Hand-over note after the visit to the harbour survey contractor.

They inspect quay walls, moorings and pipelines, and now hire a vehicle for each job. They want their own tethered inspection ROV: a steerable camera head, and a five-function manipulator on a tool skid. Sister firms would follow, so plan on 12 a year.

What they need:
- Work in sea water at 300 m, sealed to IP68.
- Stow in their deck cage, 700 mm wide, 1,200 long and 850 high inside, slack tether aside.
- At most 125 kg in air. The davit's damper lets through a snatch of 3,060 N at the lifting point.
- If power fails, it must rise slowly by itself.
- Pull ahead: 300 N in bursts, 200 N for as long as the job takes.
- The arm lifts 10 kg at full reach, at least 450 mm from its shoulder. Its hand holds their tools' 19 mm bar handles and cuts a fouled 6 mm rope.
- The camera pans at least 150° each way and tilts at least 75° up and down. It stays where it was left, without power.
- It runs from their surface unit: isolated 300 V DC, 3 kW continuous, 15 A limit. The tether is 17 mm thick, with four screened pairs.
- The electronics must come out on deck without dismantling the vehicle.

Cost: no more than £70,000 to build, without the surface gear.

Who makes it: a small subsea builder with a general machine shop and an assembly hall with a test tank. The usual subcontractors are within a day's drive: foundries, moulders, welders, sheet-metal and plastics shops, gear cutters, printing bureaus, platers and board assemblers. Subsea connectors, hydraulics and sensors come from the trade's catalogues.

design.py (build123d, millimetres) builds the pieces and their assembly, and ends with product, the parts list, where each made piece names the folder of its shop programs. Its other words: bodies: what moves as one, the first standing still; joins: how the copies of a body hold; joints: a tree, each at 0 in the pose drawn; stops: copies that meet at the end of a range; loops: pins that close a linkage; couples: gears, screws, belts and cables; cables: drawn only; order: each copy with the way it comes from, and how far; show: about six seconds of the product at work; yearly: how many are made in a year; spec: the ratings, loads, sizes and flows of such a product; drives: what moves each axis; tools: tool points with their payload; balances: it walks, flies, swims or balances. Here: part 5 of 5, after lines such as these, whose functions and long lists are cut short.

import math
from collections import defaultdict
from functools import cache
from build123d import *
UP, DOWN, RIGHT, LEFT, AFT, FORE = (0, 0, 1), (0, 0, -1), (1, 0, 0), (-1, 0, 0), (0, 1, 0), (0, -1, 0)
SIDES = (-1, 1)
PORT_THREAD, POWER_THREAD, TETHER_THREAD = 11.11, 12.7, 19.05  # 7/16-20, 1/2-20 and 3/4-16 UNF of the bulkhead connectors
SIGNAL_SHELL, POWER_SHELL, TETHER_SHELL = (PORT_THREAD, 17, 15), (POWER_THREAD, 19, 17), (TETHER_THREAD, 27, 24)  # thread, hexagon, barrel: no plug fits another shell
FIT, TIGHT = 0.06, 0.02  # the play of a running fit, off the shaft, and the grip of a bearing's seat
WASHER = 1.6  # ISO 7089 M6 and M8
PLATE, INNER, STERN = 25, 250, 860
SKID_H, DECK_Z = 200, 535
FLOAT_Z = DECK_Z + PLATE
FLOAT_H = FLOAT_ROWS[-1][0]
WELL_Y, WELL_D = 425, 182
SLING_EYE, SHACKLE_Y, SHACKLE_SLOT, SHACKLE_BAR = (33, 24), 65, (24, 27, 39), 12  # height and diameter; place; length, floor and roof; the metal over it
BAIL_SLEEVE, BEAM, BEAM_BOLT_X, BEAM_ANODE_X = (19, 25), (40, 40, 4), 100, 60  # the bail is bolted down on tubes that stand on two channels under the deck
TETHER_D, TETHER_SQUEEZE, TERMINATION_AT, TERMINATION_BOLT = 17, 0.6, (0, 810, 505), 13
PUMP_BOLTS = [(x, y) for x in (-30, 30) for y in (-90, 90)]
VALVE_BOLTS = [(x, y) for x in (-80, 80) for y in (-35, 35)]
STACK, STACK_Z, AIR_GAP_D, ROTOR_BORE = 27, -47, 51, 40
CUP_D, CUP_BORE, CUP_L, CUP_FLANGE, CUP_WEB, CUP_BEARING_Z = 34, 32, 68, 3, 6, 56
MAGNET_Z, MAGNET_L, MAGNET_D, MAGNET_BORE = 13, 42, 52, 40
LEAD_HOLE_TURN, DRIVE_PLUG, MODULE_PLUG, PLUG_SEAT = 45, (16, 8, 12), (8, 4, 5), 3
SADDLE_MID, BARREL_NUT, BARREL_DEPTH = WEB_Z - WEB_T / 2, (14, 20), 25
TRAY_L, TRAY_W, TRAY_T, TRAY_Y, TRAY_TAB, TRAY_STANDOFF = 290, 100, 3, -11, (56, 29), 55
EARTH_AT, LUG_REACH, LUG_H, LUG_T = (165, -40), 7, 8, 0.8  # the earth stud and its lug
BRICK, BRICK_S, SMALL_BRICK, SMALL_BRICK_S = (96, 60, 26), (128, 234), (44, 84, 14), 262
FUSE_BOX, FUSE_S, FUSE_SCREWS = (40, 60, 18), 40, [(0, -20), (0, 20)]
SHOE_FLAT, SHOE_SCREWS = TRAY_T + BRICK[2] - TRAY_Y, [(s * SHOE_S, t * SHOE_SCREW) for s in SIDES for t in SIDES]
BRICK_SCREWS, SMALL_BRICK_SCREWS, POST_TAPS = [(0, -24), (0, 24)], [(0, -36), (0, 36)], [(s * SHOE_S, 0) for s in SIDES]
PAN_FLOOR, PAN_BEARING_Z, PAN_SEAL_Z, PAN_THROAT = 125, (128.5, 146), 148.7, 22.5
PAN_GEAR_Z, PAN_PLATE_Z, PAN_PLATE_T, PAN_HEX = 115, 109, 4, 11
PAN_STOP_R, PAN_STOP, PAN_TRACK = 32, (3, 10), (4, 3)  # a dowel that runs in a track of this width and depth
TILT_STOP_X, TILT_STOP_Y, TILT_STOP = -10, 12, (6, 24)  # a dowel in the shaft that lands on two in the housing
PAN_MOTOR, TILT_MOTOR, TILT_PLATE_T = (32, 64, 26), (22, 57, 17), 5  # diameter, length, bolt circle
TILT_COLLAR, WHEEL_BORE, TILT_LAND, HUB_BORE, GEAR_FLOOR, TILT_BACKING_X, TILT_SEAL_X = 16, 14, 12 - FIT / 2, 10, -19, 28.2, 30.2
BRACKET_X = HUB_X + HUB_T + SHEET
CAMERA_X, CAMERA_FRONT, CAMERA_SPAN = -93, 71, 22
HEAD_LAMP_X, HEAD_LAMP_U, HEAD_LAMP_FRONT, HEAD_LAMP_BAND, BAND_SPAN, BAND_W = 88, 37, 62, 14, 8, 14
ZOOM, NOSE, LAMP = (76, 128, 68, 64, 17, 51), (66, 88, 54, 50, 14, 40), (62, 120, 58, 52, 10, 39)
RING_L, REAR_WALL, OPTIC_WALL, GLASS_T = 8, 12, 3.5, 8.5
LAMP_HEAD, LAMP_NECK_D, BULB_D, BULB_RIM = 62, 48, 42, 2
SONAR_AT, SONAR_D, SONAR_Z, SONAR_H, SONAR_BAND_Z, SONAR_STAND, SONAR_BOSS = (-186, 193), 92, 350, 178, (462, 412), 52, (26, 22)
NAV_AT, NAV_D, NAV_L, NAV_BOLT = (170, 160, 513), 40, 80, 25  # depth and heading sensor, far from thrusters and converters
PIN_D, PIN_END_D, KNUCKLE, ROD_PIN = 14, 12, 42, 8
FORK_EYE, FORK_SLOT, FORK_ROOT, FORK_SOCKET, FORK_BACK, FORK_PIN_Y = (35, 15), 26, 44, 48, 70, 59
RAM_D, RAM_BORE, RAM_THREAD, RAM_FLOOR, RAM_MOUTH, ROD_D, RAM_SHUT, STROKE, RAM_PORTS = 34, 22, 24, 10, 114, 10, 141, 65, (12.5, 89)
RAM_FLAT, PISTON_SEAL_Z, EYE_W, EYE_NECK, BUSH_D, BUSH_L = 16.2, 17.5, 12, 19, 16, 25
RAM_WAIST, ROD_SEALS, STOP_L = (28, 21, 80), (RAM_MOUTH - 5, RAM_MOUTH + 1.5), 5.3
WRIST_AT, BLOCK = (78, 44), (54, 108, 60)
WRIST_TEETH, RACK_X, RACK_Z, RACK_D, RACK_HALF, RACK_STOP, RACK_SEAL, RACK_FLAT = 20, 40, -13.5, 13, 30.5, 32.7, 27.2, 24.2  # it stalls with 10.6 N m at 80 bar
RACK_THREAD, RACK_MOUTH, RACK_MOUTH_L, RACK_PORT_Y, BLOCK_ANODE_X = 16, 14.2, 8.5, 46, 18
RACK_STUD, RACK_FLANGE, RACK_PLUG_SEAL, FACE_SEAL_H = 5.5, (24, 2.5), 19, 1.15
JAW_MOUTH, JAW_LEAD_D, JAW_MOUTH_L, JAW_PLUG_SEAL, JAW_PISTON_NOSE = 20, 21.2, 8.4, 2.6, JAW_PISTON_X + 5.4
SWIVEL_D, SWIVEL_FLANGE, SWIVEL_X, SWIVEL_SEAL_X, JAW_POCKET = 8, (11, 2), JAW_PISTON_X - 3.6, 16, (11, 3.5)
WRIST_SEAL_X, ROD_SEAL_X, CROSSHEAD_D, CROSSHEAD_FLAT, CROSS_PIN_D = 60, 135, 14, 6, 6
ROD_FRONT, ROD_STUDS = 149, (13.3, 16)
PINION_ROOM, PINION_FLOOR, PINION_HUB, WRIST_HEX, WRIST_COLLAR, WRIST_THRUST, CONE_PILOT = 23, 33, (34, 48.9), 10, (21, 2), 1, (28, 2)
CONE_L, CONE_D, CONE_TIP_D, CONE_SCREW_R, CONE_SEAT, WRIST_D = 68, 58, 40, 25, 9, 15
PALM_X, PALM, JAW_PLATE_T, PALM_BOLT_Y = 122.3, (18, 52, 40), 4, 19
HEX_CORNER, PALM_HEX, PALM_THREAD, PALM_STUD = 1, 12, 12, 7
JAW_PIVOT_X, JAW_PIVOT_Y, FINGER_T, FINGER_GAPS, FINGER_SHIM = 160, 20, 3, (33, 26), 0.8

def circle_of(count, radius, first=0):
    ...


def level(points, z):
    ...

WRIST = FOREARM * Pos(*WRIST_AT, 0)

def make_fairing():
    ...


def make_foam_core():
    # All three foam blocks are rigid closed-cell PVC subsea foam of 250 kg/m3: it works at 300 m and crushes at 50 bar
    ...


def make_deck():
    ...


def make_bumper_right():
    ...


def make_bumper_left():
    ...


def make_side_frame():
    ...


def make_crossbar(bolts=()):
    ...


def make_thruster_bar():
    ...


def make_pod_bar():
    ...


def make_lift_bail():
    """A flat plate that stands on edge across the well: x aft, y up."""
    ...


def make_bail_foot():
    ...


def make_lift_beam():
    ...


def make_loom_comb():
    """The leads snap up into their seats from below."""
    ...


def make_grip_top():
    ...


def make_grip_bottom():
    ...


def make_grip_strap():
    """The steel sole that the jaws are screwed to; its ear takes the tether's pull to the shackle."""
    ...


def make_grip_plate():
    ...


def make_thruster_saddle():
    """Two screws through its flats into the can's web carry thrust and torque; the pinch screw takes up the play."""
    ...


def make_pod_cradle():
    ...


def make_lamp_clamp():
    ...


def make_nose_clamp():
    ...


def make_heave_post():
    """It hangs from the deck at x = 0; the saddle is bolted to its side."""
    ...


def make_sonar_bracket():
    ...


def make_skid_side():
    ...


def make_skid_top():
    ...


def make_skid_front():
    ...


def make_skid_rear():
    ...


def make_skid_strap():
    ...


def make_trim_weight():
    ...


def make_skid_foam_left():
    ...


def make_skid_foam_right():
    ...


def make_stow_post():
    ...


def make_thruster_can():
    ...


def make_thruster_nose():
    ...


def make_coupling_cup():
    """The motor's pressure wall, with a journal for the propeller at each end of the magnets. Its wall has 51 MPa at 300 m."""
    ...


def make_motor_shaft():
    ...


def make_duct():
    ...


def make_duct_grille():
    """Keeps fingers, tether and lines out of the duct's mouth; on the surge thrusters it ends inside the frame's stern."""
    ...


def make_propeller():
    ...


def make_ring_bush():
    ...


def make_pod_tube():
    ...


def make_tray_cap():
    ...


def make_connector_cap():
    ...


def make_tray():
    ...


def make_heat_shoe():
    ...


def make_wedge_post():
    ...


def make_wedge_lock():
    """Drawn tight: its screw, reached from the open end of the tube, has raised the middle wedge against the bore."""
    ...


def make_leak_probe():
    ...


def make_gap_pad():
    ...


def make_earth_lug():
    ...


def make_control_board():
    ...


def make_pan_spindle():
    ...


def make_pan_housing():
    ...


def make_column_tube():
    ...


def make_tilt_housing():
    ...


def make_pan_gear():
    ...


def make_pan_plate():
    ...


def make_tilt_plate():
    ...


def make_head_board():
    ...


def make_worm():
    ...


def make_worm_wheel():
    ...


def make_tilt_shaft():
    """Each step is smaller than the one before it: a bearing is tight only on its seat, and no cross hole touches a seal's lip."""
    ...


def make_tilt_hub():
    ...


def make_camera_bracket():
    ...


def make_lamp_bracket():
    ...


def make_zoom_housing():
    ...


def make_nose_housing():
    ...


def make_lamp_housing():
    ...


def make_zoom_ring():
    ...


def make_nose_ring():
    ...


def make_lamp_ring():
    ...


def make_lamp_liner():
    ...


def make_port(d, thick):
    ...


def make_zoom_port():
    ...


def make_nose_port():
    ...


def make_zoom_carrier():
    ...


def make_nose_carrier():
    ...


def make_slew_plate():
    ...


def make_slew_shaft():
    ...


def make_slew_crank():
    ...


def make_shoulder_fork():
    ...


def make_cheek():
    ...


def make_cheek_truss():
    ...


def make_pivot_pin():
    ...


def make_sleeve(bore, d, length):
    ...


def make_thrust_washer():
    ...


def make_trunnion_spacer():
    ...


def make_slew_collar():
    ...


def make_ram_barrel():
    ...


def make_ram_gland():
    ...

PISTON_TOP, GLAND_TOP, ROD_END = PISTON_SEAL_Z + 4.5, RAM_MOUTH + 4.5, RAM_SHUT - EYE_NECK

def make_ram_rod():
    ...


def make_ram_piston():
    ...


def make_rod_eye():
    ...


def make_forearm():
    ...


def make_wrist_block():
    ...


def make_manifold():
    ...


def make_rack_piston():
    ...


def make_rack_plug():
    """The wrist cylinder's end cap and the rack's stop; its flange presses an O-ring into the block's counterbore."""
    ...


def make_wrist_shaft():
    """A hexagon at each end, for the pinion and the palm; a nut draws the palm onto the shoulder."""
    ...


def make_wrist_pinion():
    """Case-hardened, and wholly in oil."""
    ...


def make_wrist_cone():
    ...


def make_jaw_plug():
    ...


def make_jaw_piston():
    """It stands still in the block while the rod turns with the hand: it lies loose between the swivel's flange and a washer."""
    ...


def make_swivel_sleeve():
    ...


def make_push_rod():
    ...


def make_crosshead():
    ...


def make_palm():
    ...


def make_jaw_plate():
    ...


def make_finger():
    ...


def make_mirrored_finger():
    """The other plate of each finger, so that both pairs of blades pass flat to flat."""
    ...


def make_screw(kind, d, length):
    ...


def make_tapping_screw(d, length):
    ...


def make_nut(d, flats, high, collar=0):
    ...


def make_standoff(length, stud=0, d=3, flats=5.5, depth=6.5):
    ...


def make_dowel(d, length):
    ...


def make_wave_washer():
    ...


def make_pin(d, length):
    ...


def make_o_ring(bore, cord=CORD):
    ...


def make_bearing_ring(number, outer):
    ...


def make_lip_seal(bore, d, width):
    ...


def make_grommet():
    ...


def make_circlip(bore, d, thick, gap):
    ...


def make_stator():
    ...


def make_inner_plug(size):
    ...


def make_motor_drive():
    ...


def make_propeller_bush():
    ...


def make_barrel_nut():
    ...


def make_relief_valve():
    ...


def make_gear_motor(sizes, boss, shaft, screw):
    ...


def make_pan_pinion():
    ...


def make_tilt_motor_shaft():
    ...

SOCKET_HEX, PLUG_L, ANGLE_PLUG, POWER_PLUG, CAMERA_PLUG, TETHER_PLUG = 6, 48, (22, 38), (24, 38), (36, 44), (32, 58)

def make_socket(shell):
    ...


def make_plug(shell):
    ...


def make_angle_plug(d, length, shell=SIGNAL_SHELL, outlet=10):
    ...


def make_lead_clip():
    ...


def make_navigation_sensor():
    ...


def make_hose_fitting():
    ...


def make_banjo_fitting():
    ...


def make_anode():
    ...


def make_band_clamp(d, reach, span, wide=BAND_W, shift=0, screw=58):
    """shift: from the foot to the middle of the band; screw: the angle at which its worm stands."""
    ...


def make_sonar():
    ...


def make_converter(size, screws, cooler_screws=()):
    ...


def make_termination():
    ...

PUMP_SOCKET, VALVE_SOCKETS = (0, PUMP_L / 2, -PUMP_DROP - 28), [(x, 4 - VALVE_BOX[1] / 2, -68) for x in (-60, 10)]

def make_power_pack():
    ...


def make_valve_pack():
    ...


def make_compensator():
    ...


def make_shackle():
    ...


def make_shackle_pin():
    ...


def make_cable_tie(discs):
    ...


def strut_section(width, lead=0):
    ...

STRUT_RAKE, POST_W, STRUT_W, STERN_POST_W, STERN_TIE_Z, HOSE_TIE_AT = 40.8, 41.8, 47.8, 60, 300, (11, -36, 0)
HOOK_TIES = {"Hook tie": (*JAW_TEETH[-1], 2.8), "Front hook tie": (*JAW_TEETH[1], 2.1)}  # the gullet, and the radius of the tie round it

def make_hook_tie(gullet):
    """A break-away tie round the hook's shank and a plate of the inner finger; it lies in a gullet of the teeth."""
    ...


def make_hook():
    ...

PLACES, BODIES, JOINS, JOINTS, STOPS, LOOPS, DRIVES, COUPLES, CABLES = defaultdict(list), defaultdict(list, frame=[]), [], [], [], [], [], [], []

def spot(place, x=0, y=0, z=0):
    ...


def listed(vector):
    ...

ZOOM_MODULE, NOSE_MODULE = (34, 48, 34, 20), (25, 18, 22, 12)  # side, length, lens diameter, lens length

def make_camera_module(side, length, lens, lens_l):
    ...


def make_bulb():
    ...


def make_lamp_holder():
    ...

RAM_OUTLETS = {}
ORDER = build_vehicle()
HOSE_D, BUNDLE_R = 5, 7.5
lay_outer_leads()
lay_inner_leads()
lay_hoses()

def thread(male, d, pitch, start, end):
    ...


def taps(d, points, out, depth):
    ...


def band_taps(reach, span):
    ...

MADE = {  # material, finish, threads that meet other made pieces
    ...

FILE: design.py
    "Ram barrel": ("stainless steel 316", "blackened steel", thread(False, RAM_THREAD, 1, RAM_MOUTH, RAM_MOUTH - 9)),
    "Ram gland": ("phosphor bronze", "bronze", thread(True, RAM_THREAD, 1, RAM_MOUTH - 2.5, RAM_MOUTH - 8.5)),
    "Ram rod": ("stainless steel 316", "stainless steel", thread(True, 8, 1.25, ROD_END + 2.5, ROD_END + 10), thread(True, 8, 1.25, PISTON_TOP - 2.5, PISTON_TOP - 10)),
    "Ram piston": ("phosphor bronze", "bronze", thread(False, 8, 1.25, PISTON_TOP, RAM_FLOOR)),
    "Rod eye": ("phosphor bronze", "bronze", thread(False, 8, 1.25, -EYE_NECK, 12 - EYE_NECK)),
    "Forearm": ("acetal (POM)", "black plastic"),
    "Wrist block": ("aluminium 6061-T6", "#1c1c1e anodised aluminium", *[tap for s in SIDES for tap in taps(RACK_THREAD, [(RACK_X, s * BLOCK[1] / 2, RACK_Z)], (0, s, 0), RACK_STUD + 1.5)]),
    "Manifold": ("aluminium 6061-T6", "#1c1c1e anodised aluminium"),
    "Rack piston": ("stainless steel 420", "stainless steel"),
    "Rack plug": ("stainless steel 316", "stainless steel", thread(True, RACK_THREAD, 1, -1.5, -RACK_STUD)),
    "Wrist shaft": ("stainless steel 316", "stainless steel"),
    "Wrist pinion": ("case-hardening steel 16MnCr5", "steel"),
    "Wrist cone": ("acetal (POM)", "black plastic"),
    "Jaw plug": ("acetal (POM)", "black plastic"),
    "Jaw piston": ("phosphor bronze", "bronze"),
    "Swivel sleeve": ("stainless steel 316", "stainless steel", thread(False, 5, 0.8, JAW_PISTON_NOSE, SWIVEL_X)),
    "Push rod": ("stainless steel 316", "stainless steel", thread(True, 5, 0.8, JAW_PISTON_NOSE - 1.6, JAW_PISTON_NOSE - ROD_STUDS[0]), thread(True, 5, 0.8, ROD_FRONT + 1.6, ROD_FRONT + ROD_STUDS[1])),
    "Crosshead": ("phosphor bronze", "bronze", *taps(5, [(-CROSSHEAD_FLAT, 0, 0)], LEFT, CROSSHEAD_D / 2 + CROSSHEAD_FLAT)),
    "Palm": ("stainless steel 316", "blackened steel"),
    "Jaw plate": ("stainless steel 316", "blackened steel"),
    "Finger": ("stainless steel 316", "blackened steel"),
    "Mirrored finger": ("stainless steel 316", "blackened steel"),
}
BOUGHT = {  # what is ordered, material, finish, grams, threads
    "Motor stator": ("frameless brushless motor 70 x 27, bore 40, 48 V, 12 A, 1.85 N m at 2400 rpm, Hall sensors", "silicon steel and copper", "copper", 380),
    "Motor rotor": ("frameless brushless motor 70 x 27, bore 40, 48 V, 12 A, 1.85 N m at 2400 rpm, Hall sensors", "steel and neodymium", "nickel", 160),
    "Motor drive": ("potted brushless drive 48 V with Hall inputs, current limit 17 A", "epoxy", "dark green plastic", 110),
    "Coupling inner": ("magnetic coupling 3.5 N m, inner ring 30 x 12 x 42 and outer ring 52 x 40 x 42, sealed in epoxy", "steel", "nickel", 189),
    "Coupling outer": ("magnetic coupling 3.5 N m, inner ring 30 x 12 x 42 and outer ring 52 x 40 x 42, sealed in epoxy", "steel", "nickel", 266),
    "Propeller bush": ("flanged polymer bush ISO 3547 12 x 14 x 6, for running under water", "PPS", "grey plastic", 0.7),
    "Drive plug": ("keyed latching plug, 2 ways of 25 A and 4 of 5 A", "PA6", "white plastic", 4),
    "Module plug": ("keyed latching plug, 6 ways of 1 A", "PA6", "white plastic", 0.3),
    "Wave washer": ("wave spring washer for bearing 6001, 27.6 x 23 x 0.3, 40 N", "spring steel", "bright steel", 0.43),
    "Barrel nut": ("barrel nut M8, 14 x 20, A4", "stainless steel 316", "stainless steel", 19, *taps(8, [(BARREL_NUT[0] / 2, 0, 0)], RIGHT, BARREL_NUT[0])),

    "Relief valve": ("subsea housing relief valve 7/16-20 with face seal and vacuum test port, opens at 0.7 bar inside", "stainless steel 316", "stainless steel", 24, thread(True, PORT_THREAD, 1.27, 0, -12)),
    "Bulkhead connector": ("wet-mate bulkhead connector 7/16-20, keyed, with face seal, 8 ways of 5 A", "stainless steel 316", "stainless steel", 28, thread(True, PORT_THREAD, 1.27, 0, -12)),
    "Power connector": ("wet-mate bulkhead connector 1/2-20, keyed, with face seal, 2 ways of 25 A and 4 of 5 A", "stainless steel 316", "stainless steel", 36, thread(True, POWER_THREAD, 1.27, 0, -12)),
    "Tether connector": ("wet-mate bulkhead connector 3/4-16, keyed, with face seal, 600 V, 3 ways of 25 A and four screened pairs", "stainless steel 316", "stainless steel", 80, thread(True, TETHER_THREAD, 1.588, 0, -12)),
    "Power plug": ("wet-mate cable plug with locking sleeve, 2 ways of 25 A and 4 of 5 A", "acetal (POM)", "black plastic", 22),
    "Power angle plug": ("wet-mate angle plug with locking sleeve, 2 ways of 25 A and 4 of 5 A", "acetal (POM)", "black plastic", 22),
    "Tether plug": ("wet-mate angle plug with locking sleeve, 600 V, 3 ways of 25 A and four screened pairs", "acetal (POM)", "black plastic", 60),
    "Plug": ("wet-mate cable plug with locking sleeve, 8 ways of 5 A", "acetal (POM)", "#b3202c plastic", 18),
    "Red angle plug": ("wet-mate angle plug with red locking sleeve, 8 ways of 5 A", "acetal (POM)", "#b3202c plastic", 18),
    "Black angle plug": ("wet-mate angle plug with black locking sleeve, 8 ways of 5 A", "acetal (POM)", "black plastic", 18),
    "Camera plug": ("wet-mate video angle plug with locking sleeve, 8 ways", "acetal (POM)", "#b3202c plastic", 48),
    "Converter 48 V": ("isolated DC converter 300 V to 48 V, 40 A, with current limit and thermal cut-out", "aluminium", "aluminium", 440, *taps(4, level(BRICK_SCREWS + POST_TAPS, 0), DOWN, 7), *taps(4, level(SHOE_SCREWS, BRICK[2]), UP, 7)),
    "Converter 24 V": ("isolated DC converter 300 V to 24 V, 16 A, with current limit and thermal cut-out", "aluminium", "aluminium", 150, *taps(4, level(SMALL_BRICK_SCREWS, 0), DOWN, 7)),
    "Fuse box": ("fuse box 58 V 100 A with blade fuses, four of 20 A and one of 10 A", "PA6", "black plastic", 60, *taps(4, level(FUSE_SCREWS, 0), DOWN, 7)),
    "Wedge lock": ("three-piece wedge lock 12.7 x 76, opens from 13.2 to 17, 400 N", "aluminium", "#1c1c1e anodised aluminium", 26),
    "Leak probe": ("leak probe, two gilded pins in a potted strip", "epoxy", "black plastic", 1),
    "Navigation sensor": ("subsea depth and heading sensor, 40 bar, tilt-compensated compass and gyro, 24 V, RS-485", "acetal (POM)", "black plastic", 160, *taps(6, [(s * NAV_BOLT, 0, DECK_Z - NAV_AT[2]) for s in SIDES], UP, 10)),
    "Lead clip": ("nylon P-clip for a 7 mm cable, M4", "PA6", "black plastic", 0.6),
    "Tether termination": ("moulded tether termination with fuse, 300 V 16 A", "polyurethane", "black plastic", 220, *taps(8, [(0, s * TERMINATION_BOLT, DECK_Z - TERMINATION_AT[2]) for s in SIDES], UP, 22)),
    "Pan motor": ("planetary gear motor 32 mm, 24 V, 0.4 A, 4 rpm, 4.5 N m, quadrature encoder, pinion of 17 teeth module 1", "steel", "steel", 250, *taps(3, [(s * PAN_MOTOR[2] / 2, 0, 0) for s in SIDES], UP, 5)),
    "Pan pinion": ("planetary gear motor 32 mm, 24 V, 0.4 A, 4 rpm, 4.5 N m, quadrature encoder, pinion of 17 teeth module 1", "hardened steel 16MnCr5", "steel", 17),
    "Tilt motor": ("planetary gear motor 22 mm, 24 V, 0.55 A, 90 rpm, 0.7 N m, quadrature encoder", "steel", "steel", 115, *taps(2, [(s * TILT_MOTOR[2] / 2, 0, 0) for s in SIDES], UP, 5)),
    "Tilt motor shaft": ("planetary gear motor 22 mm, 24 V, 0.55 A, 90 rpm, 0.7 N m, quadrature encoder", "steel", "steel", 2.5),
    "Pan seal": ("pressure shaft seal 22 x 32 x 6, 50 bar", "rubber NBR", "black rubber", 5),
    "Tilt seal": ("pressure shaft seal 12 x 22 x 5, 50 bar", "rubber NBR", "black rubber", 3),
    "Seal washer": ("support washer 12.4 x 21.9 x 2, A4", "stainless steel 316", "stainless steel", 4),
    "Bearing 3203 inner": ("double-row angular contact ball bearing 3203, 17 x 40 x 17.5, C0 9 kN", "steel", "steel", 34),
    "Bearing 3203 outer": ("double-row angular contact ball bearing 3203, 17 x 40 x 17.5, C0 9 kN", "steel", "steel", 62),
    "Rear thrust ring": ("steel-backed PTFE thrust washer 6.4 x 15 x 1", "PTFE on steel", "grey", 1),
    "Front thrust ring": ("steel-backed PTFE thrust washer 15.2 x 21.5 x 1", "PTFE on steel", "grey", 1.3),
    "Push rod seal": ("hydraulic rod seal 6 x 12 x 4, nitrile u-cup, 160 bar", "rubber NBR", "black rubber", 0.3),
    "Circlip": ("external circlip DIN 471 17 x 1", "stainless spring steel 301", "stainless steel", 0.8),
    "Bore circlip": ("internal circlip DIN 472 40 x 1.75", "stainless spring steel 301", "stainless steel", 4.7),
    "Dowel 3x10": ("dowel pin 3 x 10, cold-drawn A4", "stainless steel 316", "stainless steel", 0.6),
    "Dowel 6x24": ("dowel pin 6 x 24, cold-drawn A4", "stainless steel 316", "stainless steel", 5.4),
    "Pan pillar": ("aluminium spacer 8 x 4.3 x 12", "aluminium", "aluminium", 1.2),
    "Zoom module": ("colour zoom camera module 24 V 4 W, zoom and focus by RS-485", "ABS and glass", "black plastic", 130, *taps(3, [(s * 10, 0, 0) for s in SIDES], DOWN, 6)),
    "Nose module": ("low-light camera module 24 V 2 W", "ABS and glass", "black plastic", 35, *taps(3, [(s * 10, 0, 0) for s in SIDES], DOWN, 6)),
    "Bulb": ("halogen reflector bulb MR13 GU5.3, 24 V 50 W", "glass", "#bfe3e0 chrome", 22),
    "Lamp holder": ("ceramic lamp holder GU5.3", "ceramic", "white", 6),
    "Lamp glass": ("toughened borosilicate window 52 x 8.5", "glass", "clear", 40),
    "Camera band": ("worm-drive band clamp 76 with mounting foot", "stainless steel 316", "stainless steel", 75, *band_taps(-CAMERA_X - BRACKET_X, CAMERA_SPAN)),
    "Lamp band": ("worm-drive band clamp 48 with mounting foot", "stainless steel 316", "stainless steel", 70, *band_taps(HEAD_LAMP_X - BRACKET_X, BAND_SPAN)),
    "Sonar band": ("worm-drive band clamp 92 with mounting foot", "stainless steel 316", "stainless steel", 60, *band_taps(SONAR_STAND, BAND_SPAN)),
    "Taped sonar band": ("coated worm-drive band clamp 92 with mounting foot", "stainless steel 316", "dark grey paint", 60, *band_taps(SONAR_STAND, BAND_SPAN)),
    "Sonar": ("scanning sonar 675 kHz, 24 V 10 W, 92 x 178", "aluminium and polyurethane", "black plastic", 2200),
    "Shackle": ("dee shackle 7 mm with screw pin", "stainless steel 316", "stainless steel", 40, *taps(8, [(7.2, 0, 0)], LEFT, 7.8)),
    "Shackle pin": ("dee shackle 7 mm with screw pin", "stainless steel 316", "stainless steel", 16, thread(True, 8, 1.25, -21, -31)),
    "Power pack": ("subsea hydraulic power pack 48 V 300 W, 1.3 l/min, relief valve at 80 bar", "aluminium and steel", "#1c1c1e anodised aluminium", 4400, *taps(8, level(PUMP_BOLTS, 0), UP, 22), *taps(POWER_THREAD, [PUMP_SOCKET], AFT, 14)),
    "Valve pack": ("subsea valve pack, five 4/3 solenoid valves 24 V with pilot checks, throttles and port reliefs at 100 bar, RS-485 driver, pump switch", "aluminium and steel", "#1c1c1e anodised aluminium", 4200, *taps(8, level(VALVE_BOLTS, 0), UP, 22), *taps(POWER_THREAD, VALVE_SOCKETS, FORE, 14)),
    "Compensator": ("oil compensator 0.4 l with mounting stem", "acetal (POM)", "black plastic", 750, *taps(8, [(0, 0, 0)], DOWN, 18)),
    "Hose fitting": ("swaged hose end with M5 adapter and face seal, DN2, 400 bar", "stainless steel 316", "stainless steel", 16, thread(True, 5, 0.8, 0, -5)),
    "Banjo fitting": ("swaged banjo hose end M5 with face seals, DN2, 400 bar", "stainless steel 316", "stainless steel", 16, thread(True, 5, 0.8, 0, -5)),
    "Finger sleeve": ("bronze spacer sleeve 10 x 6.2 x 40", "phosphor bronze", "bronze", 17),
    "Finger spacer 26": ("hexagon standoff M3 x 26, A4", "stainless steel 316", "stainless steel", 4.7, thread(False, 3, 0.5, 0, 6.5), thread(False, 3, 0.5, 26, 19.5)),
    "Finger spacer 33": ("hexagon standoff M3 x 33, A4", "stainless steel 316", "stainless steel", 5.9, thread(False, 3, 0.5, 0, 6.5), thread(False, 3, 0.5, 33, 26.5)),
    "Standoff M3x8": ("hexagon standoff M3 x 8, male and female", "brass", "nickel", 1.4, thread(True, 3, 0.5, 0, -6), thread(False, 3, 0.5, 8, 1.5)),
    "Standoff M3x20": ("hexagon standoff M3 x 20, male and female", "brass", "nickel", 3.6, thread(True, 3, 0.5, 0, -6), thread(False, 3, 0.5, 20, 13.5)),
    "Standoff M5x55": ("hexagon standoff M5 x 55, male and female", "brass", "nickel", 25, thread(True, 5, 0.8, 0, -7), thread(False, 5, 0.8, TRAY_STANDOFF, TRAY_STANDOFF - 10)),
    "Large washer M3": ("large washer ISO 7093 M3, A4", "stainless steel 316", "stainless steel", 0.35),
    "Large washer M10": ("large washer ISO 7093 M10, A4", "stainless steel 316", "stainless steel", 12),
    "Large washer M8": ("large washer ISO 7093 M8, A4", "stainless steel 316", "stainless steel", 6),
    "Recovery hook": ("forged eye hook, 1 t", "steel", "#e8891c paint", 420),
    "Hook tie": ("cable tie 3 x 100", "PA6", "black plastic", 0.6),
    "Front hook tie": ("cable tie 3 x 120", "PA6", "black plastic", 0.6),
    "Post tie": ("cable tie 3 x 150", "PA6", "black plastic", 0.6),
    "Strut tie": ("cable tie 3 x 200", "PA6", "black plastic", 0.6),
    "Left strut tie": ("cable tie 3 x 160", "PA6", "black plastic", 0.6),
    "Stern tie": ("cable tie 3 x 250", "PA6", "black plastic", 0.6),
    "Hose tie": ("cable tie 3 x 80", "PA6", "black plastic", 0.3),
    "Grommet": ("rubber grommet for an 11 mm hole in a 4 mm plate", "rubber NBR", "black rubber", 0.3),
    "Trunnion bush": ("plain bronze bush 14 x 16 x 25", "phosphor bronze", "bronze", 9),
    "Fork bush": ("plain bronze bush 14 x 16 x 8", "phosphor bronze", "bronze", 3),
    "Earth lug": ("angled ring terminal M4, 1.5 mm2", "copper", "nickel", 1.4),
    "Lock washer M4": ("serrated lock washer DIN 6798 A 4.3", "stainless steel 316", "stainless steel", 0.2),
    "Anode": ("zinc button anode 30 x 10 with M5 stud", "zinc", "zinc", 45, thread(True, 5, 0.8, 0, -6)),
    "Gap pad": ("self-adhesive thermal gap pad 62 x 40 x 1.5 with slip film, 3 W/m K", "silicone", "grey rubber", 8),
    "Stop ring": ("spacer ring 10.2 x 16 x 5.3, A4", "stainless steel 316", "stainless steel", 5),
    "Bail sleeve": ("spacer tube 25 x 19 x 130, A4", "stainless steel 316", "stainless steel", 215),
    "Spring washer M6": ("conical spring washer DIN 6796 M6, A4", "stainless steel 316", "stainless steel", 1.4),
    "Gallery plug": ("screw plug M6 x 8 with precoated sealant, A4", "stainless steel 316", "stainless steel", 1.2, thread(True, 6, 1, 0, -8)),
    "Pin 3x20": ("knurled pin 3 x 20, cold-drawn A4", "stainless steel 316", "stainless steel", 1.1),
    "Pin 3x32": ("knurled pin 3 x 32, cold-drawn A4", "stainless steel 316", "stainless steel", 1.8),
    "Pin 8x10": ("knurled pin 8 x 10, cold-drawn A4", "stainless steel 316", "stainless steel", 4.0),
    "Pin 8x24": ("knurled pin 8 x 24, cold-drawn A4", "stainless steel 316", "stainless steel", 9.6),
    "Pin 8x32": ("knurled pin 8 x 32, cold-drawn A4", "stainless steel 316", "stainless steel", 12.8),
    "Pin 8x40": ("knurled pin 8 x 40, cold-drawn A4", "stainless steel 316", "stainless steel", 16.0),
}
STANDARD = {  # fasteners are A4 stainless, with threadlocker in metal threads; O-rings are nitrile, those of the lamps fluorocarbon
    "Washer M6": "ISO7089 M6", "Washer M5": "ISO7089 M5", "Lock nut M10": "ISO7040 M10", "Lock nut M6": "ISO7040 M6",
    "Nut M4": "ISO4032 M4", "Thin nut M5": "ISO4035 M5", "Thin nut M12x1": "ISO4035 M12x1", "Washer M8": "ISO7089 M8", "Lock nut M8": "ISO7040 M8", "Lock nut M4": "ISO10511 M4",
    "Bearing 608 inner": "BEARING 608", "Bearing 608 outer": "BEARING 608", "Bearing 688 inner": "BEARING 688", "Bearing 688 outer": "BEARING 688",
    "Bearing 6001 inner": "BEARING 6001", "Bearing 6001 outer": "BEARING 6001", "Bearing 6801 inner": "BEARING 6801", "Bearing 6801 outer": "BEARING 6801",
    "Cap screw M5x12": "ISO4762 M5x12", "Cap screw M5x30": "ISO4762 M5x30", "Cap screw M5x35": "ISO4762 M5x35", "Bolt M5x12": "ISO4017 M5x12", "Bolt M6x16": "ISO4017 M6x16",
    "Bolt M6x60": "ISO4017 M6x60", "Bolt M6x80": "ISO4017 M6x80", "Bolt M8x25": "ISO4017 M8x25", "Bolt M8x35": "ISO4017 M8x35", "Bolt M8x60": "ISO4017 M8x60",
    "Bolt M8x120": "ISO4017 M8x120", "Bolt M10x160": "ISO4017 M10x160", "Button screw M3x8": "ISO7380 M3x8", "Button screw M4x25": "ISO7380 M4x25",
    "Button screw M6x20": "ISO7380 M6x20", "Button screw M6x25": "ISO7380 M6x25", "Button screw M6x40": "ISO7380 M6x40", "Cap screw M2x6": "ISO4762 M2x6", "Cap screw M3x6": "ISO4762 M3x6",
    "Cap screw M3x8": "ISO4762 M3x8", "Cap screw M4x8": "ISO4762 M4x8", "Cap screw M4x12": "ISO4762 M4x12", "Cap screw M4x16": "ISO4762 M4x16",
    "Cap screw M4x25": "ISO4762 M4x25", "Cap screw M4x30": "ISO4762 M4x30", "Cap screw M4x40": "ISO4762 M4x40", "Countersunk screw M6x25": "ISO10642 M6x25", "Tapping screw 2.9x9.5": "TAPPING 2.9x9.5",
    "Cap screw M4x70": "ISO4762 M4x70", "Cap screw M6x25": "ISO4762 M6x25", "Cap screw M6x35": "ISO4762 M6x35", "Cap screw M6x40": "ISO4762 M6x40",
    "Cap screw M6x45": "ISO4762 M6x45", "Cap screw M8x35": "ISO4762 M8x35", "Cap screw M8x45": "ISO4762 M8x45",
    "Cap screw M8x50": "ISO4762 M8x50", "Cap screw M8x60": "ISO4762 M8x60", "Countersunk screw M6x35": "ISO10642 M6x35",
    "O-ring 4x1.5": "ORING 4x1.5", "O-ring 5.5x2": "ORING 5.5x2", "O-ring 9.5x2": "ORING 9.5x2", "O-ring 10x1.5": "ORING 10x1.5", "O-ring 7.5x1.5": "ORING 7.5x1.5",
    "O-ring 11.5x2": "ORING 11.5x2", "O-ring 12.5x2": "ORING 12.5x2", "O-ring 16.5x2": "ORING 16.5x2", "O-ring 18.5x2": "ORING 18.5x2",
    "O-ring 24x2": "ORING 24x2", "O-ring 49x2": "ORING 49x2", "O-ring 51x2": "ORING 51x2", "O-ring 63x2": "ORING 63x2", "O-ring 66x2": "ORING 66x2",
    "O-ring 126x2": "ORING 126x2", "Set screw M3x5": "ISO4026 M3x5", "O-ring 16x1.5": "ORING 16x1.5",
}


def pieces():
    listing = {name: {"folder": name.lower().replace(" ", "_"), "material": material, "finish": finish, "threads": threads} for name, (material, finish, *threads) in MADE.items()}
    listing |= {name: {"bought": what, "material": material, "finish": finish, "grams": grams, "threads": threads} for name, (what, material, finish, grams, *threads) in BOUGHT.items()}
    for name, what in STANDARD.items():
        listing[name] = {"bought": what} | ({} if "BEARING" in what else {"material": "rubber NBR"} if "ORING" in what else {"material": "stainless steel 316", "finish": "stainless steel"})
    listing["O-ring 51x2"]["material"] = "rubber FKM"
    for name in ("Circlip", "Bore circlip", "Wave washer"):
        listing[name]["flexible"] = True
    return listing


def copies(piece, shape):
    return [place * shape for place in PLACES[piece]]


if __name__ == "__main__":
    assembly = Compound(children=[
        *copies("Fairing", make_fairing()),  # Fairing
        *copies("Foam core", make_foam_core()),  # Foam core
        *copies("Deck", make_deck()),  # Deck
        *copies("Bumper left", make_bumper_left()),  # Bumper left
        *copies("Bumper right", make_bumper_right()),  # Bumper right
        *copies("Side frame", make_side_frame()),  # Side frame
        *copies("Crossbar", make_crossbar()),  # Crossbar
        *copies("Thruster bar", make_thruster_bar()),  # Thruster bar
        *copies("Pod bar", make_pod_bar()),  # Pod bar
        *copies("Lift bail", make_lift_bail()),  # Lift bail
        *copies("Bail foot", make_bail_foot()),  # Bail foot
        *copies("Lift beam", make_lift_beam()),  # Lift beam
        *copies("Loom comb", make_loom_comb()),  # Loom comb
        *copies("Grip top", make_grip_top()),  # Grip top
        *copies("Grip bottom", make_grip_bottom()),  # Grip bottom
        *copies("Grip strap", make_grip_strap()),  # Grip strap
        *copies("Grip plate", make_grip_plate()),  # Grip plate
        *copies("Thruster saddle", make_thruster_saddle()),  # Thruster saddle
        *copies("Pod cradle", make_pod_cradle()),  # Pod cradle
        *copies("Lamp clamp", make_lamp_clamp()),  # Lamp clamp
        *copies("Nose clamp", make_nose_clamp()),  # Nose clamp
        *copies("Heave post", make_heave_post()),  # Heave post
        *copies("Sonar bracket", make_sonar_bracket()),  # Sonar bracket
        *copies("Skid side", make_skid_side()),  # Skid side
        *copies("Skid top", make_skid_top()),  # Skid top
        *copies("Skid front", make_skid_front()),  # Skid front
        *copies("Skid rear", make_skid_rear()),  # Skid rear
        *copies("Skid strap", make_skid_strap()),  # Skid strap
        *copies("Trim weight", make_trim_weight()),  # Trim weight
        *copies("Skid foam left", make_skid_foam_left()),  # Skid foam left
        *copies("Skid foam right", make_skid_foam_right()),  # Skid foam right
        *copies("Stow post", make_stow_post()),  # Stow post
        *copies("Thruster can", make_thruster_can()),  # Thruster can
        *copies("Thruster nose", make_thruster_nose()),  # Thruster nose
        *copies("Coupling cup", make_coupling_cup()),  # Coupling cup
        *copies("Motor shaft", make_motor_shaft()),  # Motor shaft
        *copies("Duct", make_duct()),  # Duct
        *copies("Duct grille", make_duct_grille()),  # Duct grille
        *copies("Propeller", make_propeller()),  # Propeller
        *copies("Ring bush", make_ring_bush()),  # Ring bush
        *copies("Pod tube", make_pod_tube()),  # Pod tube
        *copies("Tray cap", make_tray_cap()),  # Tray cap
        *copies("Connector cap", make_connector_cap()),  # Connector cap
        *copies("Tray", make_tray()),  # Tray
        *copies("Heat shoe", make_heat_shoe()),  # Heat shoe
        *copies("Wedge post", make_wedge_post()),  # Wedge post
        *copies("Control board", make_control_board()),  # Control board
        *copies("Pan spindle", make_pan_spindle()),  # Pan spindle
        *copies("Pan housing", make_pan_housing()),  # Pan housing
        *copies("Column tube", make_column_tube()),  # Column tube
        *copies("Tilt housing", make_tilt_housing()),  # Tilt housing
        *copies("Pan gear", make_pan_gear()),  # Pan gear
        *copies("Pan plate", make_pan_plate()),  # Pan plate
        *copies("Tilt plate", make_tilt_plate()),  # Tilt plate
        *copies("Head board", make_head_board()),  # Head board
        *copies("Worm", make_worm()),  # Worm
        *copies("Worm wheel", make_worm_wheel()),  # Worm wheel
        *copies("Tilt shaft", make_tilt_shaft()),  # Tilt shaft
        *copies("Tilt hub", make_tilt_hub()),  # Tilt hub
        *copies("Camera bracket", make_camera_bracket()),  # Camera bracket
        *copies("Lamp bracket", make_lamp_bracket()),  # Lamp bracket
        *copies("Zoom housing", make_zoom_housing()),  # Zoom housing
        *copies("Nose housing", make_nose_housing()),  # Nose housing
        *copies("Lamp housing", make_lamp_housing()),  # Lamp housing
        *copies("Zoom ring", make_zoom_ring()),  # Zoom ring
        *copies("Nose ring", make_nose_ring()),  # Nose ring
        *copies("Lamp ring", make_lamp_ring()),  # Lamp ring
        *copies("Lamp liner", make_lamp_liner()),  # Lamp liner
        *copies("Zoom port", make_zoom_port()),  # Zoom port
        *copies("Nose port", make_nose_port()),  # Nose port
        *copies("Zoom carrier", make_zoom_carrier()),  # Zoom carrier
        *copies("Nose carrier", make_nose_carrier()),  # Nose carrier
        *copies("Slew plate", make_slew_plate()),  # Slew plate
        *copies("Slew shaft", make_slew_shaft()),  # Slew shaft
        *copies("Slew crank", make_slew_crank()),  # Slew crank
        *copies("Shoulder fork", make_shoulder_fork()),  # Shoulder fork
        *copies("Cheek", make_cheek()),  # Cheek
        *copies("Cheek truss", make_cheek_truss()),  # Cheek truss
        *copies("Pivot pin", make_pivot_pin()),  # Pivot pin
        *copies("Thrust washer", make_thrust_washer()),  # Thrust washer
        *copies("Trunnion spacer", make_trunnion_spacer()),  # Trunnion spacer
        *copies("Slew collar", make_slew_collar()),  # Slew collar
        *copies("Ram barrel", make_ram_barrel()),  # Ram barrel
        *copies("Ram gland", make_ram_gland()),  # Ram gland
        *copies("Ram rod", make_ram_rod()),  # Ram rod
        *copies("Ram piston", make_ram_piston()),  # Ram piston
        *copies("Rod eye", make_rod_eye()),  # Rod eye
        *copies("Forearm", make_forearm()),  # Forearm
        *copies("Wrist block", make_wrist_block()),  # Wrist block
        *copies("Manifold", make_manifold()),  # Manifold
        *copies("Rack piston", make_rack_piston()),  # Rack piston
        *copies("Rack plug", make_rack_plug()),  # Rack plug
        *copies("Wrist shaft", make_wrist_shaft()),  # Wrist shaft
        *copies("Wrist pinion", make_wrist_pinion()),  # Wrist pinion
        *copies("Wrist cone", make_wrist_cone()),  # Wrist cone
        *copies("Jaw plug", make_jaw_plug()),  # Jaw plug
        *copies("Jaw piston", make_jaw_piston()),  # Jaw piston
        *copies("Swivel sleeve", make_swivel_sleeve()),  # Swivel sleeve
        *copies("Push rod", make_push_rod()),  # Push rod
        *copies("Crosshead", make_crosshead()),  # Crosshead
        *copies("Palm", make_palm()),  # Palm
        *copies("Jaw plate", make_jaw_plate()),  # Jaw plate
        *copies("Finger", make_finger()),  # Finger
        *copies("Mirrored finger", make_mirrored_finger()),  # Mirrored finger
        *copies("Motor stator", make_stator()),  # Motor stator
        *copies("Motor rotor", make_sleeve(ROTOR_BORE, AIR_GAP_D - 1.2, STACK + 4)),  # Motor rotor
        *copies("Motor drive", make_motor_drive()),  # Motor drive
        *copies("Coupling inner", make_sleeve(12, CUP_BORE - 2, MAGNET_L)),  # Coupling inner
        *copies("Coupling outer", make_sleeve(MAGNET_BORE, MAGNET_D - FIT, MAGNET_L)),  # Coupling outer
        *copies("Propeller bush", make_propeller_bush()),  # Propeller bush
        *copies("Drive plug", make_inner_plug(DRIVE_PLUG)),  # Drive plug
        *copies("Module plug", make_inner_plug(MODULE_PLUG)),  # Module plug
        *copies("Wave washer", make_wave_washer()),  # Wave washer
        *copies("Barrel nut", make_barrel_nut()),  # Barrel nut
        *copies("Relief valve", make_relief_valve()),  # Relief valve
        *copies("Bulkhead connector", make_socket(SIGNAL_SHELL)),  # Bulkhead connector
        *copies("Power connector", make_socket(POWER_SHELL)),  # Power connector
        *copies("Tether connector", make_socket(TETHER_SHELL)),  # Tether connector
        *copies("Plug", make_plug(SIGNAL_SHELL)),  # Plug
        *copies("Power plug", make_plug(POWER_SHELL)),  # Power plug
        *copies("Power angle plug", make_angle_plug(*POWER_PLUG, POWER_SHELL)),  # Power angle plug
        *copies("Tether plug", make_angle_plug(*TETHER_PLUG, TETHER_SHELL, 14)),  # Tether plug
        *copies("Red angle plug", make_angle_plug(*ANGLE_PLUG)),  # Red angle plug
        *copies("Black angle plug", make_angle_plug(*ANGLE_PLUG)),  # Black angle plug
        *copies("Camera plug", make_angle_plug(*CAMERA_PLUG)),  # Camera plug
        *copies("Converter 48 V", make_converter(BRICK, BRICK_SCREWS + POST_TAPS, SHOE_SCREWS)),  # Converter 48 V
        *copies("Converter 24 V", make_converter(SMALL_BRICK, SMALL_BRICK_SCREWS)),  # Converter 24 V
        *copies("Fuse box", make_converter(FUSE_BOX, FUSE_SCREWS)),  # Fuse box
        *copies("Wedge lock", make_wedge_lock()),  # Wedge lock
        *copies("Leak probe", make_leak_probe()),  # Leak probe
        *copies("Navigation sensor", make_navigation_sensor()),  # Navigation sensor
        *copies("Lead clip", make_lead_clip()),  # Lead clip
        *copies("Tether termination", make_termination()),  # Tether termination
        *copies("Pan motor", make_gear_motor(PAN_MOTOR, 20, 6, 3)),  # Pan motor
        *copies("Pan pinion", make_pan_pinion()),  # Pan pinion
        *copies("Tilt motor", make_gear_motor(TILT_MOTOR, 10.9, 4, 2)),  # Tilt motor
        *copies("Tilt motor shaft", make_tilt_motor_shaft()),  # Tilt motor shaft
        *copies("Pan seal", make_lip_seal(22, 32, 6)),  # Pan seal
        *copies("Tilt seal", make_lip_seal(11.97, 22, 5)),  # Tilt seal
        *copies("Seal washer", make_sleeve(12.4, 21.9, TILT_SEAL_X - TILT_BACKING_X)),  # Seal washer
        *copies("Rear thrust ring", make_sleeve(6.4, WRIST_D, WRIST_THRUST)),  # Rear thrust ring
        *copies("Front thrust ring", make_sleeve(15.2, 21.5, WRIST_THRUST)),  # Front thrust ring
        *copies("Push rod seal", make_lip_seal(5.8, 12.4, 4)),  # Push rod seal
        *copies("Circlip", make_circlip(16.2, 20.4, 1, 3)),  # Circlip
        *copies("Bore circlip", make_circlip(35.5, 42.5, 1.75, 9)),  # Bore circlip
        *copies("Dowel 3x10", make_dowel(*PAN_STOP)),  # Dowel 3x10
        *copies("Dowel 6x24", make_dowel(*TILT_STOP)),  # Dowel 6x24
        *copies("Pan pillar", make_sleeve(4.3, 8, PAN_FLOOR - PAN_PLATE_Z - PAN_PLATE_T)),  # Pan pillar
        *copies("Zoom module", make_camera_module(*ZOOM_MODULE)),  # Zoom module
        *copies("Nose module", make_camera_module(*NOSE_MODULE)),  # Nose module
        *copies("Bulb", make_bulb()),  # Bulb
        *copies("Lamp holder", make_lamp_holder()),  # Lamp holder
        *copies("Lamp glass", make_port(LAMP[3], GLASS_T)),  # Lamp glass
        *copies("Camera band", make_band_clamp(ZOOM[0], -CAMERA_X - BRACKET_X, CAMERA_SPAN, 22)),  # Camera band
        *copies("Lamp band", make_band_clamp(LAMP_NECK_D, HEAD_LAMP_X - BRACKET_X, BAND_SPAN, 36, 11)),  # Lamp band
        *copies("Sonar band", make_band_clamp(SONAR_D, SONAR_STAND, BAND_SPAN, screw=170)),  # Sonar band
        *copies("Taped sonar band", make_band_clamp(SONAR_D, SONAR_STAND, BAND_SPAN, 26, screw=38)),  # Taped sonar band
        *copies("Sonar", make_sonar()),  # Sonar
        *copies("Shackle", make_shackle()),  # Shackle
        *copies("Shackle pin", make_shackle_pin()),  # Shackle pin
        *copies("Power pack", make_power_pack()),  # Power pack
        *copies("Valve pack", make_valve_pack()),  # Valve pack
        *copies("Compensator", make_compensator()),  # Compensator
        *copies("Hose fitting", make_hose_fitting()),  # Hose fitting
        *copies("Banjo fitting", make_banjo_fitting()),  # Banjo fitting
        *copies("Finger sleeve", make_sleeve(6.2, 10, PALM[2])),  # Finger sleeve
        *copies("Finger spacer 26", make_standoff(26)),  # Finger spacer 26
        *copies("Finger spacer 33", make_standoff(33)),  # Finger spacer 33
        *copies("Standoff M3x8", make_standoff(8, 6)),  # Standoff M3x8
        *copies("Standoff M3x20", make_standoff(20, 6)),  # Standoff M3x20
        *copies("Standoff M5x55", make_standoff(TRAY_STANDOFF, 7, 5, 8, 10)),  # Standoff M5x55
        *copies("Large washer M3", make_sleeve(3.2, 9, FINGER_SHIM)),  # Large washer M3
        *copies("Large washer M10", make_sleeve(10.5, 30, 2.5)),  # Large washer M10
        *copies("Large washer M8", make_sleeve(8.4, 24, 2)),  # Large washer M8
        *copies("Washer M6", make_sleeve(6.4, 12, 1.6)),  # Washer M6
        *copies("Washer M5", make_sleeve(5.3, 10, 1)),  # Washer M5
        *copies("Lock nut M10", make_nut(10, 16, 8.4, 3)),  # Lock nut M10
        *copies("Lock nut M6", make_nut(6, 10, 5.2, 1.8)),  # Lock nut M6
        *copies("Recovery hook", make_hook()),  # Recovery hook
        *copies("Hook tie", make_hook_tie(HOOK_TIES["Hook tie"])),  # Hook tie
        *copies("Front hook tie", make_hook_tie(HOOK_TIES["Front hook tie"])),  # Front hook tie
        *copies("Post tie", make_cable_tie(strut_section(POST_W))),  # Post tie
        *copies("Strut tie", make_cable_tie(strut_section(STRUT_W, 8))),  # Strut tie
        *copies("Left strut tie", make_cable_tie(strut_section(STRUT_W))),  # Left strut tie
        *copies("Stern tie", make_cable_tie(strut_section(STERN_POST_W))),  # Stern tie
        *copies("Hose tie", make_cable_tie([(u, v, HOSE_D / 2) for u, v in circle_of(8, BUNDLE_R, 180)])),  # Hose tie
        *copies("Nut M4", make_nut(4, 7, 3.2)),  # Nut M4
        *copies("Thin nut M5", make_nut(5, 8, 2.5)),  # Thin nut M5
        *copies("Thin nut M12x1", make_nut(PALM_THREAD, 18, 6)),  # Thin nut M12x1
        *copies("Washer M8", make_sleeve(8.4, 16, WASHER)),  # Washer M8
        *copies("Grommet", make_grommet()),  # Grommet
        *copies("Trunnion bush", make_sleeve(PIN_D, BUSH_D + 2 * TIGHT, BUSH_L)),  # Trunnion bush
        *copies("Fork bush", make_sleeve(PIN_D, BUSH_D + 2 * TIGHT, (KNUCKLE - FORK_SLOT) / 2)),  # Fork bush
        *copies("Earth lug", make_earth_lug()),  # Earth lug
        *copies("Lock washer M4", make_sleeve(4.3, 8, LUG_T)),  # Lock washer M4
        *copies("Lock nut M8", make_nut(8, 13, 6.8, 2.4)),  # Lock nut M8
        *copies("Lock nut M4", make_nut(4, 7, 3.2, 1.8)),  # Lock nut M4
        *copies("Anode", make_anode()),  # Anode
        *copies("Gap pad", make_gap_pad()),  # Gap pad
        *copies("Stop ring", make_sleeve(ROD_D + 0.2, 16, STOP_L)),  # Stop ring
        *copies("Bail sleeve", make_sleeve(*BAIL_SLEEVE, PLATE + FLOAT_H)),  # Bail sleeve
        *copies("Spring washer M6", make_sleeve(6.4, 14, WASHER)),  # Spring washer M6
        *copies("Gallery plug", make_screw("ISO4026", 6, 8)),  # Gallery plug
        *copies("Pin 3x20", make_pin(3, 20)),  # Pin 3x20
        *copies("Pin 3x32", make_pin(3, 32)),  # Pin 3x32
        *copies("Pin 8x10", make_pin(8, 10)),  # Pin 8x10
        *copies("Pin 8x24", make_pin(8, 24)),  # Pin 8x24
        *copies("Pin 8x32", make_pin(8, 32)),  # Pin 8x32
        *copies("Pin 8x40", make_pin(8, 40)),  # Pin 8x40
        *copies("Bearing 608 inner", make_bearing_ring("608", False)),  # Bearing 608 inner
        *copies("Bearing 608 outer", make_bearing_ring("608", True)),  # Bearing 608 outer
        *copies("Bearing 688 inner", make_bearing_ring("688", False)),  # Bearing 688 inner
        *copies("Bearing 688 outer", make_bearing_ring("688", True)),  # Bearing 688 outer
        *copies("Bearing 6001 inner", make_bearing_ring("6001", False)),  # Bearing 6001 inner

        *copies("Bearing 6001 outer", make_bearing_ring("6001", True)),  # Bearing 6001 outer
        *copies("Bearing 6801 inner", make_bearing_ring("6801", False)),  # Bearing 6801 inner
        *copies("Bearing 6801 outer", make_bearing_ring("6801", True)),  # Bearing 6801 outer
        *copies("Bearing 3203 inner", make_bearing_ring("3203", False)),  # Bearing 3203 inner
        *copies("Bearing 3203 outer", make_bearing_ring("3203", True)),  # Bearing 3203 outer
        *copies("Bolt M5x12", make_screw("ISO4017", 5, 12)),  # Bolt M5x12
        *copies("Bolt M6x16", make_screw("ISO4017", 6, 16)),  # Bolt M6x16
        *copies("Bolt M6x60", make_screw("ISO4017", 6, 60)),  # Bolt M6x60
        *copies("Bolt M6x80", make_screw("ISO4017", 6, 80)),  # Bolt M6x80
        *copies("Bolt M8x25", make_screw("ISO4017", 8, 25)),  # Bolt M8x25
        *copies("Bolt M8x35", make_screw("ISO4017", 8, 35)),  # Bolt M8x35
        *copies("Bolt M8x60", make_screw("ISO4017", 8, 60)),  # Bolt M8x60
        *copies("Bolt M8x120", make_screw("ISO4017", 8, 120)),  # Bolt M8x120
        *copies("Bolt M10x160", make_screw("ISO4017", 10, 160)),  # Bolt M10x160
        *copies("Button screw M3x8", make_screw("ISO7380", 3, 8)),  # Button screw M3x8
        *copies("Button screw M4x25", make_screw("ISO7380", 4, 25)),  # Button screw M4x25
        *copies("Button screw M6x20", make_screw("ISO7380", 6, 20)),  # Button screw M6x20
        *copies("Button screw M6x25", make_screw("ISO7380", 6, 25)),  # Button screw M6x25
        *copies("Button screw M6x40", make_screw("ISO7380", 6, 40)),  # Button screw M6x40
        *copies("Cap screw M2x6", make_screw("ISO4762", 2, 6)),  # Cap screw M2x6
        *copies("Cap screw M3x6", make_screw("ISO4762", 3, 6)),  # Cap screw M3x6
        *copies("Cap screw M3x8", make_screw("ISO4762", 3, 8)),  # Cap screw M3x8
        *copies("Cap screw M4x8", make_screw("ISO4762", 4, 8)),  # Cap screw M4x8
        *copies("Cap screw M4x12", make_screw("ISO4762", 4, 12)),  # Cap screw M4x12
        *copies("Cap screw M4x16", make_screw("ISO4762", 4, 16)),  # Cap screw M4x16
        *copies("Cap screw M4x25", make_screw("ISO4762", 4, 25)),  # Cap screw M4x25
        *copies("Cap screw M4x30", make_screw("ISO4762", 4, 30)),  # Cap screw M4x30
        *copies("Cap screw M4x40", make_screw("ISO4762", 4, 40)),  # Cap screw M4x40
        *copies("Cap screw M4x70", make_screw("ISO4762", 4, 70)),  # Cap screw M4x70
        *copies("Cap screw M5x12", make_screw("ISO4762", 5, 12)),  # Cap screw M5x12
        *copies("Cap screw M5x30", make_screw("ISO4762", 5, 30)),  # Cap screw M5x30
        *copies("Cap screw M5x35", make_screw("ISO4762", 5, 35)),  # Cap screw M5x35
        *copies("Cap screw M6x25", make_screw("ISO4762", 6, 25)),  # Cap screw M6x25
        *copies("Cap screw M6x35", make_screw("ISO4762", 6, 35)),  # Cap screw M6x35
        *copies("Cap screw M6x40", make_screw("ISO4762", 6, 40)),  # Cap screw M6x40
        *copies("Cap screw M6x45", make_screw("ISO4762", 6, 45)),  # Cap screw M6x45
        *copies("Cap screw M8x35", make_screw("ISO4762", 8, 35)),  # Cap screw M8x35
        *copies("Cap screw M8x45", make_screw("ISO4762", 8, 45)),  # Cap screw M8x45
        *copies("Cap screw M8x50", make_screw("ISO4762", 8, 50)),  # Cap screw M8x50
        *copies("Cap screw M8x60", make_screw("ISO4762", 8, 60)),  # Cap screw M8x60
        *copies("Countersunk screw M6x35", make_screw("ISO10642", 6, 35)),  # Countersunk screw M6x35
        *copies("Countersunk screw M6x25", make_screw("ISO10642", 6, 25)),  # Countersunk screw M6x25
        *copies("Tapping screw 2.9x9.5", make_tapping_screw(2.9, 9.5)),  # Tapping screw 2.9x9.5
        *copies("O-ring 4x1.5", make_o_ring(4, 1.5)),  # O-ring 4x1.5
        *copies("O-ring 5.5x2", make_o_ring(5.5, 2)),  # O-ring 5.5x2
        *copies("O-ring 9.5x2", make_o_ring(9.5, 2)),  # O-ring 9.5x2
        *copies("O-ring 10x1.5", make_o_ring(10, 1.5)),  # O-ring 10x1.5
        *copies("O-ring 7.5x1.5", make_o_ring(7.5, 1.5)),  # O-ring 7.5x1.5
        *copies("O-ring 16x1.5", make_o_ring(16, 1.5)),  # O-ring 16x1.5
        *copies("O-ring 11.5x2", make_o_ring(11.5, 2)),  # O-ring 11.5x2
        *copies("O-ring 12.5x2", make_o_ring(12.5, 2)),  # O-ring 12.5x2
        *copies("O-ring 16.5x2", make_o_ring(16.5, 2)),  # O-ring 16.5x2
        *copies("O-ring 18.5x2", make_o_ring(18.5, 2)),  # O-ring 18.5x2
        *copies("O-ring 24x2", make_o_ring(24, 2)),  # O-ring 24x2
        *copies("O-ring 49x2", make_o_ring(49, 2)),  # O-ring 49x2
        *copies("O-ring 51x2", make_o_ring(51, 2)),  # O-ring 51x2
        *copies("O-ring 63x2", make_o_ring(63, 2)),  # O-ring 63x2
        *copies("O-ring 66x2", make_o_ring(66, 2)),  # O-ring 66x2
        *copies("O-ring 126x2", make_o_ring(126, 2)),  # O-ring 126x2
        *copies("Set screw M3x5", make_screw("ISO4026", 3, 5)),  # Set screw M3x5
    ])

product = {
    "name": "Inspection ROV with manipulator skid",
    "yearly": 12,
    "pieces": pieces(),
    "bodies": BODIES,
    "joins": JOINS,
    "joints": JOINTS,
    "stops": STOPS,
    "loops": LOOPS,
    "couples": COUPLES,
    "drives": DRIVES,
    "tools": [{"on": "Palm-1", "at": listed(spot(WRIST, JAW_PIVOT_X + 60)), "payload_kg": 10}],
    "balances": True,
    # 300 V DC, 15 A (10.5 A rated, 13.7 A at peak), isolated, from the surface unit through the tether and its termination (16 A fuse) to the pod's 3/4-16 connector.
    #   The stop button and the earth-fault trip open the contactor at the surface, which cuts every drive; lost telemetry stops the thrusters and the pump.
    # 48 V, 80 A from two converters to the fuse box, 75 A at peak: four thruster leads (12 A, 17 A at peak, 20 A fuses, with a speed signal) to the drive in each can,
    #   which feeds the stator and reads its Hall sensors; the skid lead (7 A, 10 A fuse) to the valve pack and on to the power pack. These have 1/2-20 connectors.
    # 24 V, 16 A from the small converter to the control board, which has a fuse for each outlet: four dimmer outputs to the lamp leads (2.1 A each); the head lead (1.4 A)
    #   to the two bridges on the head board, which feed the pan and tilt motors (limited to 0.53 and 0.78 A); the leads of both cameras, the sonar and the navigation
    #   sensor (0.8 A); the valve coils through the skid lead (2 A).
    # The tether has four screened pairs: command, sonar and one for each camera. The command pair ends at an RS-485 port of its own, with bias and TVS; the 24 V side floats.
    #   The head board, the valve pack, the zoom camera (zoom and focus) and the navigation sensor (depth, heading, rate of turn) have an RS-485 port each, which bears
    #   60 V, has a TVS array at its header and is switched off if its outlet fails.
    #   Each camera's signal comes with its own return to a differential line driver; the surface unit equalises the pair.
    # The head board counts both quadrature encoders; at power-up it runs each axis gently onto its stop and zeroes it there.
    # The leak probe at the bottom of the pod has its own lead to the control board; its alarm opens the contactor.
    # The tether's earth core goes to the tray and the connector cap, and on through the cap screws to the tube and the other cap. Only the pod holds 300 V.
    # Oil at 80 bar, 1.3 l/min, from the power pack to the valve pack; two hoses to each ram, the wrist and the jaw, and one drain from the wrist.
    "cables": CABLES,
    "order": ORDER,
    "show": [
        {"move": {"heave": 720, "tilt": -28, "shoulder": -71, "elbow": -38}, "seconds": 1.5},
        {"light": True, "seconds": 0.3},
        {"move": {"left surge": 1080, "right surge": 1080, "pan": 40, "jaw": 6, "slew": 70}, "seconds": 1.4},
        {"move": {"sway": 720, "wrist": 90, "pan": -30, "tilt": 10}, "seconds": 1},
        {"move": {"jaw": -3}, "seconds": 0.5},
        {"move": {"slew": 0, "wrist": 0, "pan": 0, "tilt": 0}, "seconds": 1},
        {"move": {"heave": 0, "shoulder": 0, "elbow": 0, "jaw": 0}, "seconds": 1.3},
    ],
    "spec": {"grams": 93000, "size": [600, None, None], "volts": 300, "watts": 3000, "ip": 68,
             "loads": [{"in": "Ram barrel-1", "bar": 140}, {"in": "Wrist block-1", "bar": 140},
                       {"on": "Lift bail-1", "newtons": 3060, "way": UP, "at": [0, WELL_Y, FLOAT_Z + FLOAT_H + SLING_EYE[0] + SLING_EYE[1] / 2]}],
             "flows": [{"of": "oil", "bar": 80, "bore": 2, "in": listed(spot(outlets[0], -2)), "out": listed(spot(barrel, 0, 9, RAM_FLOOR + 2))} for outlets, barrel in zip(RAM_OUTLETS.values(), PLACES["Ram barrel"])]},
}
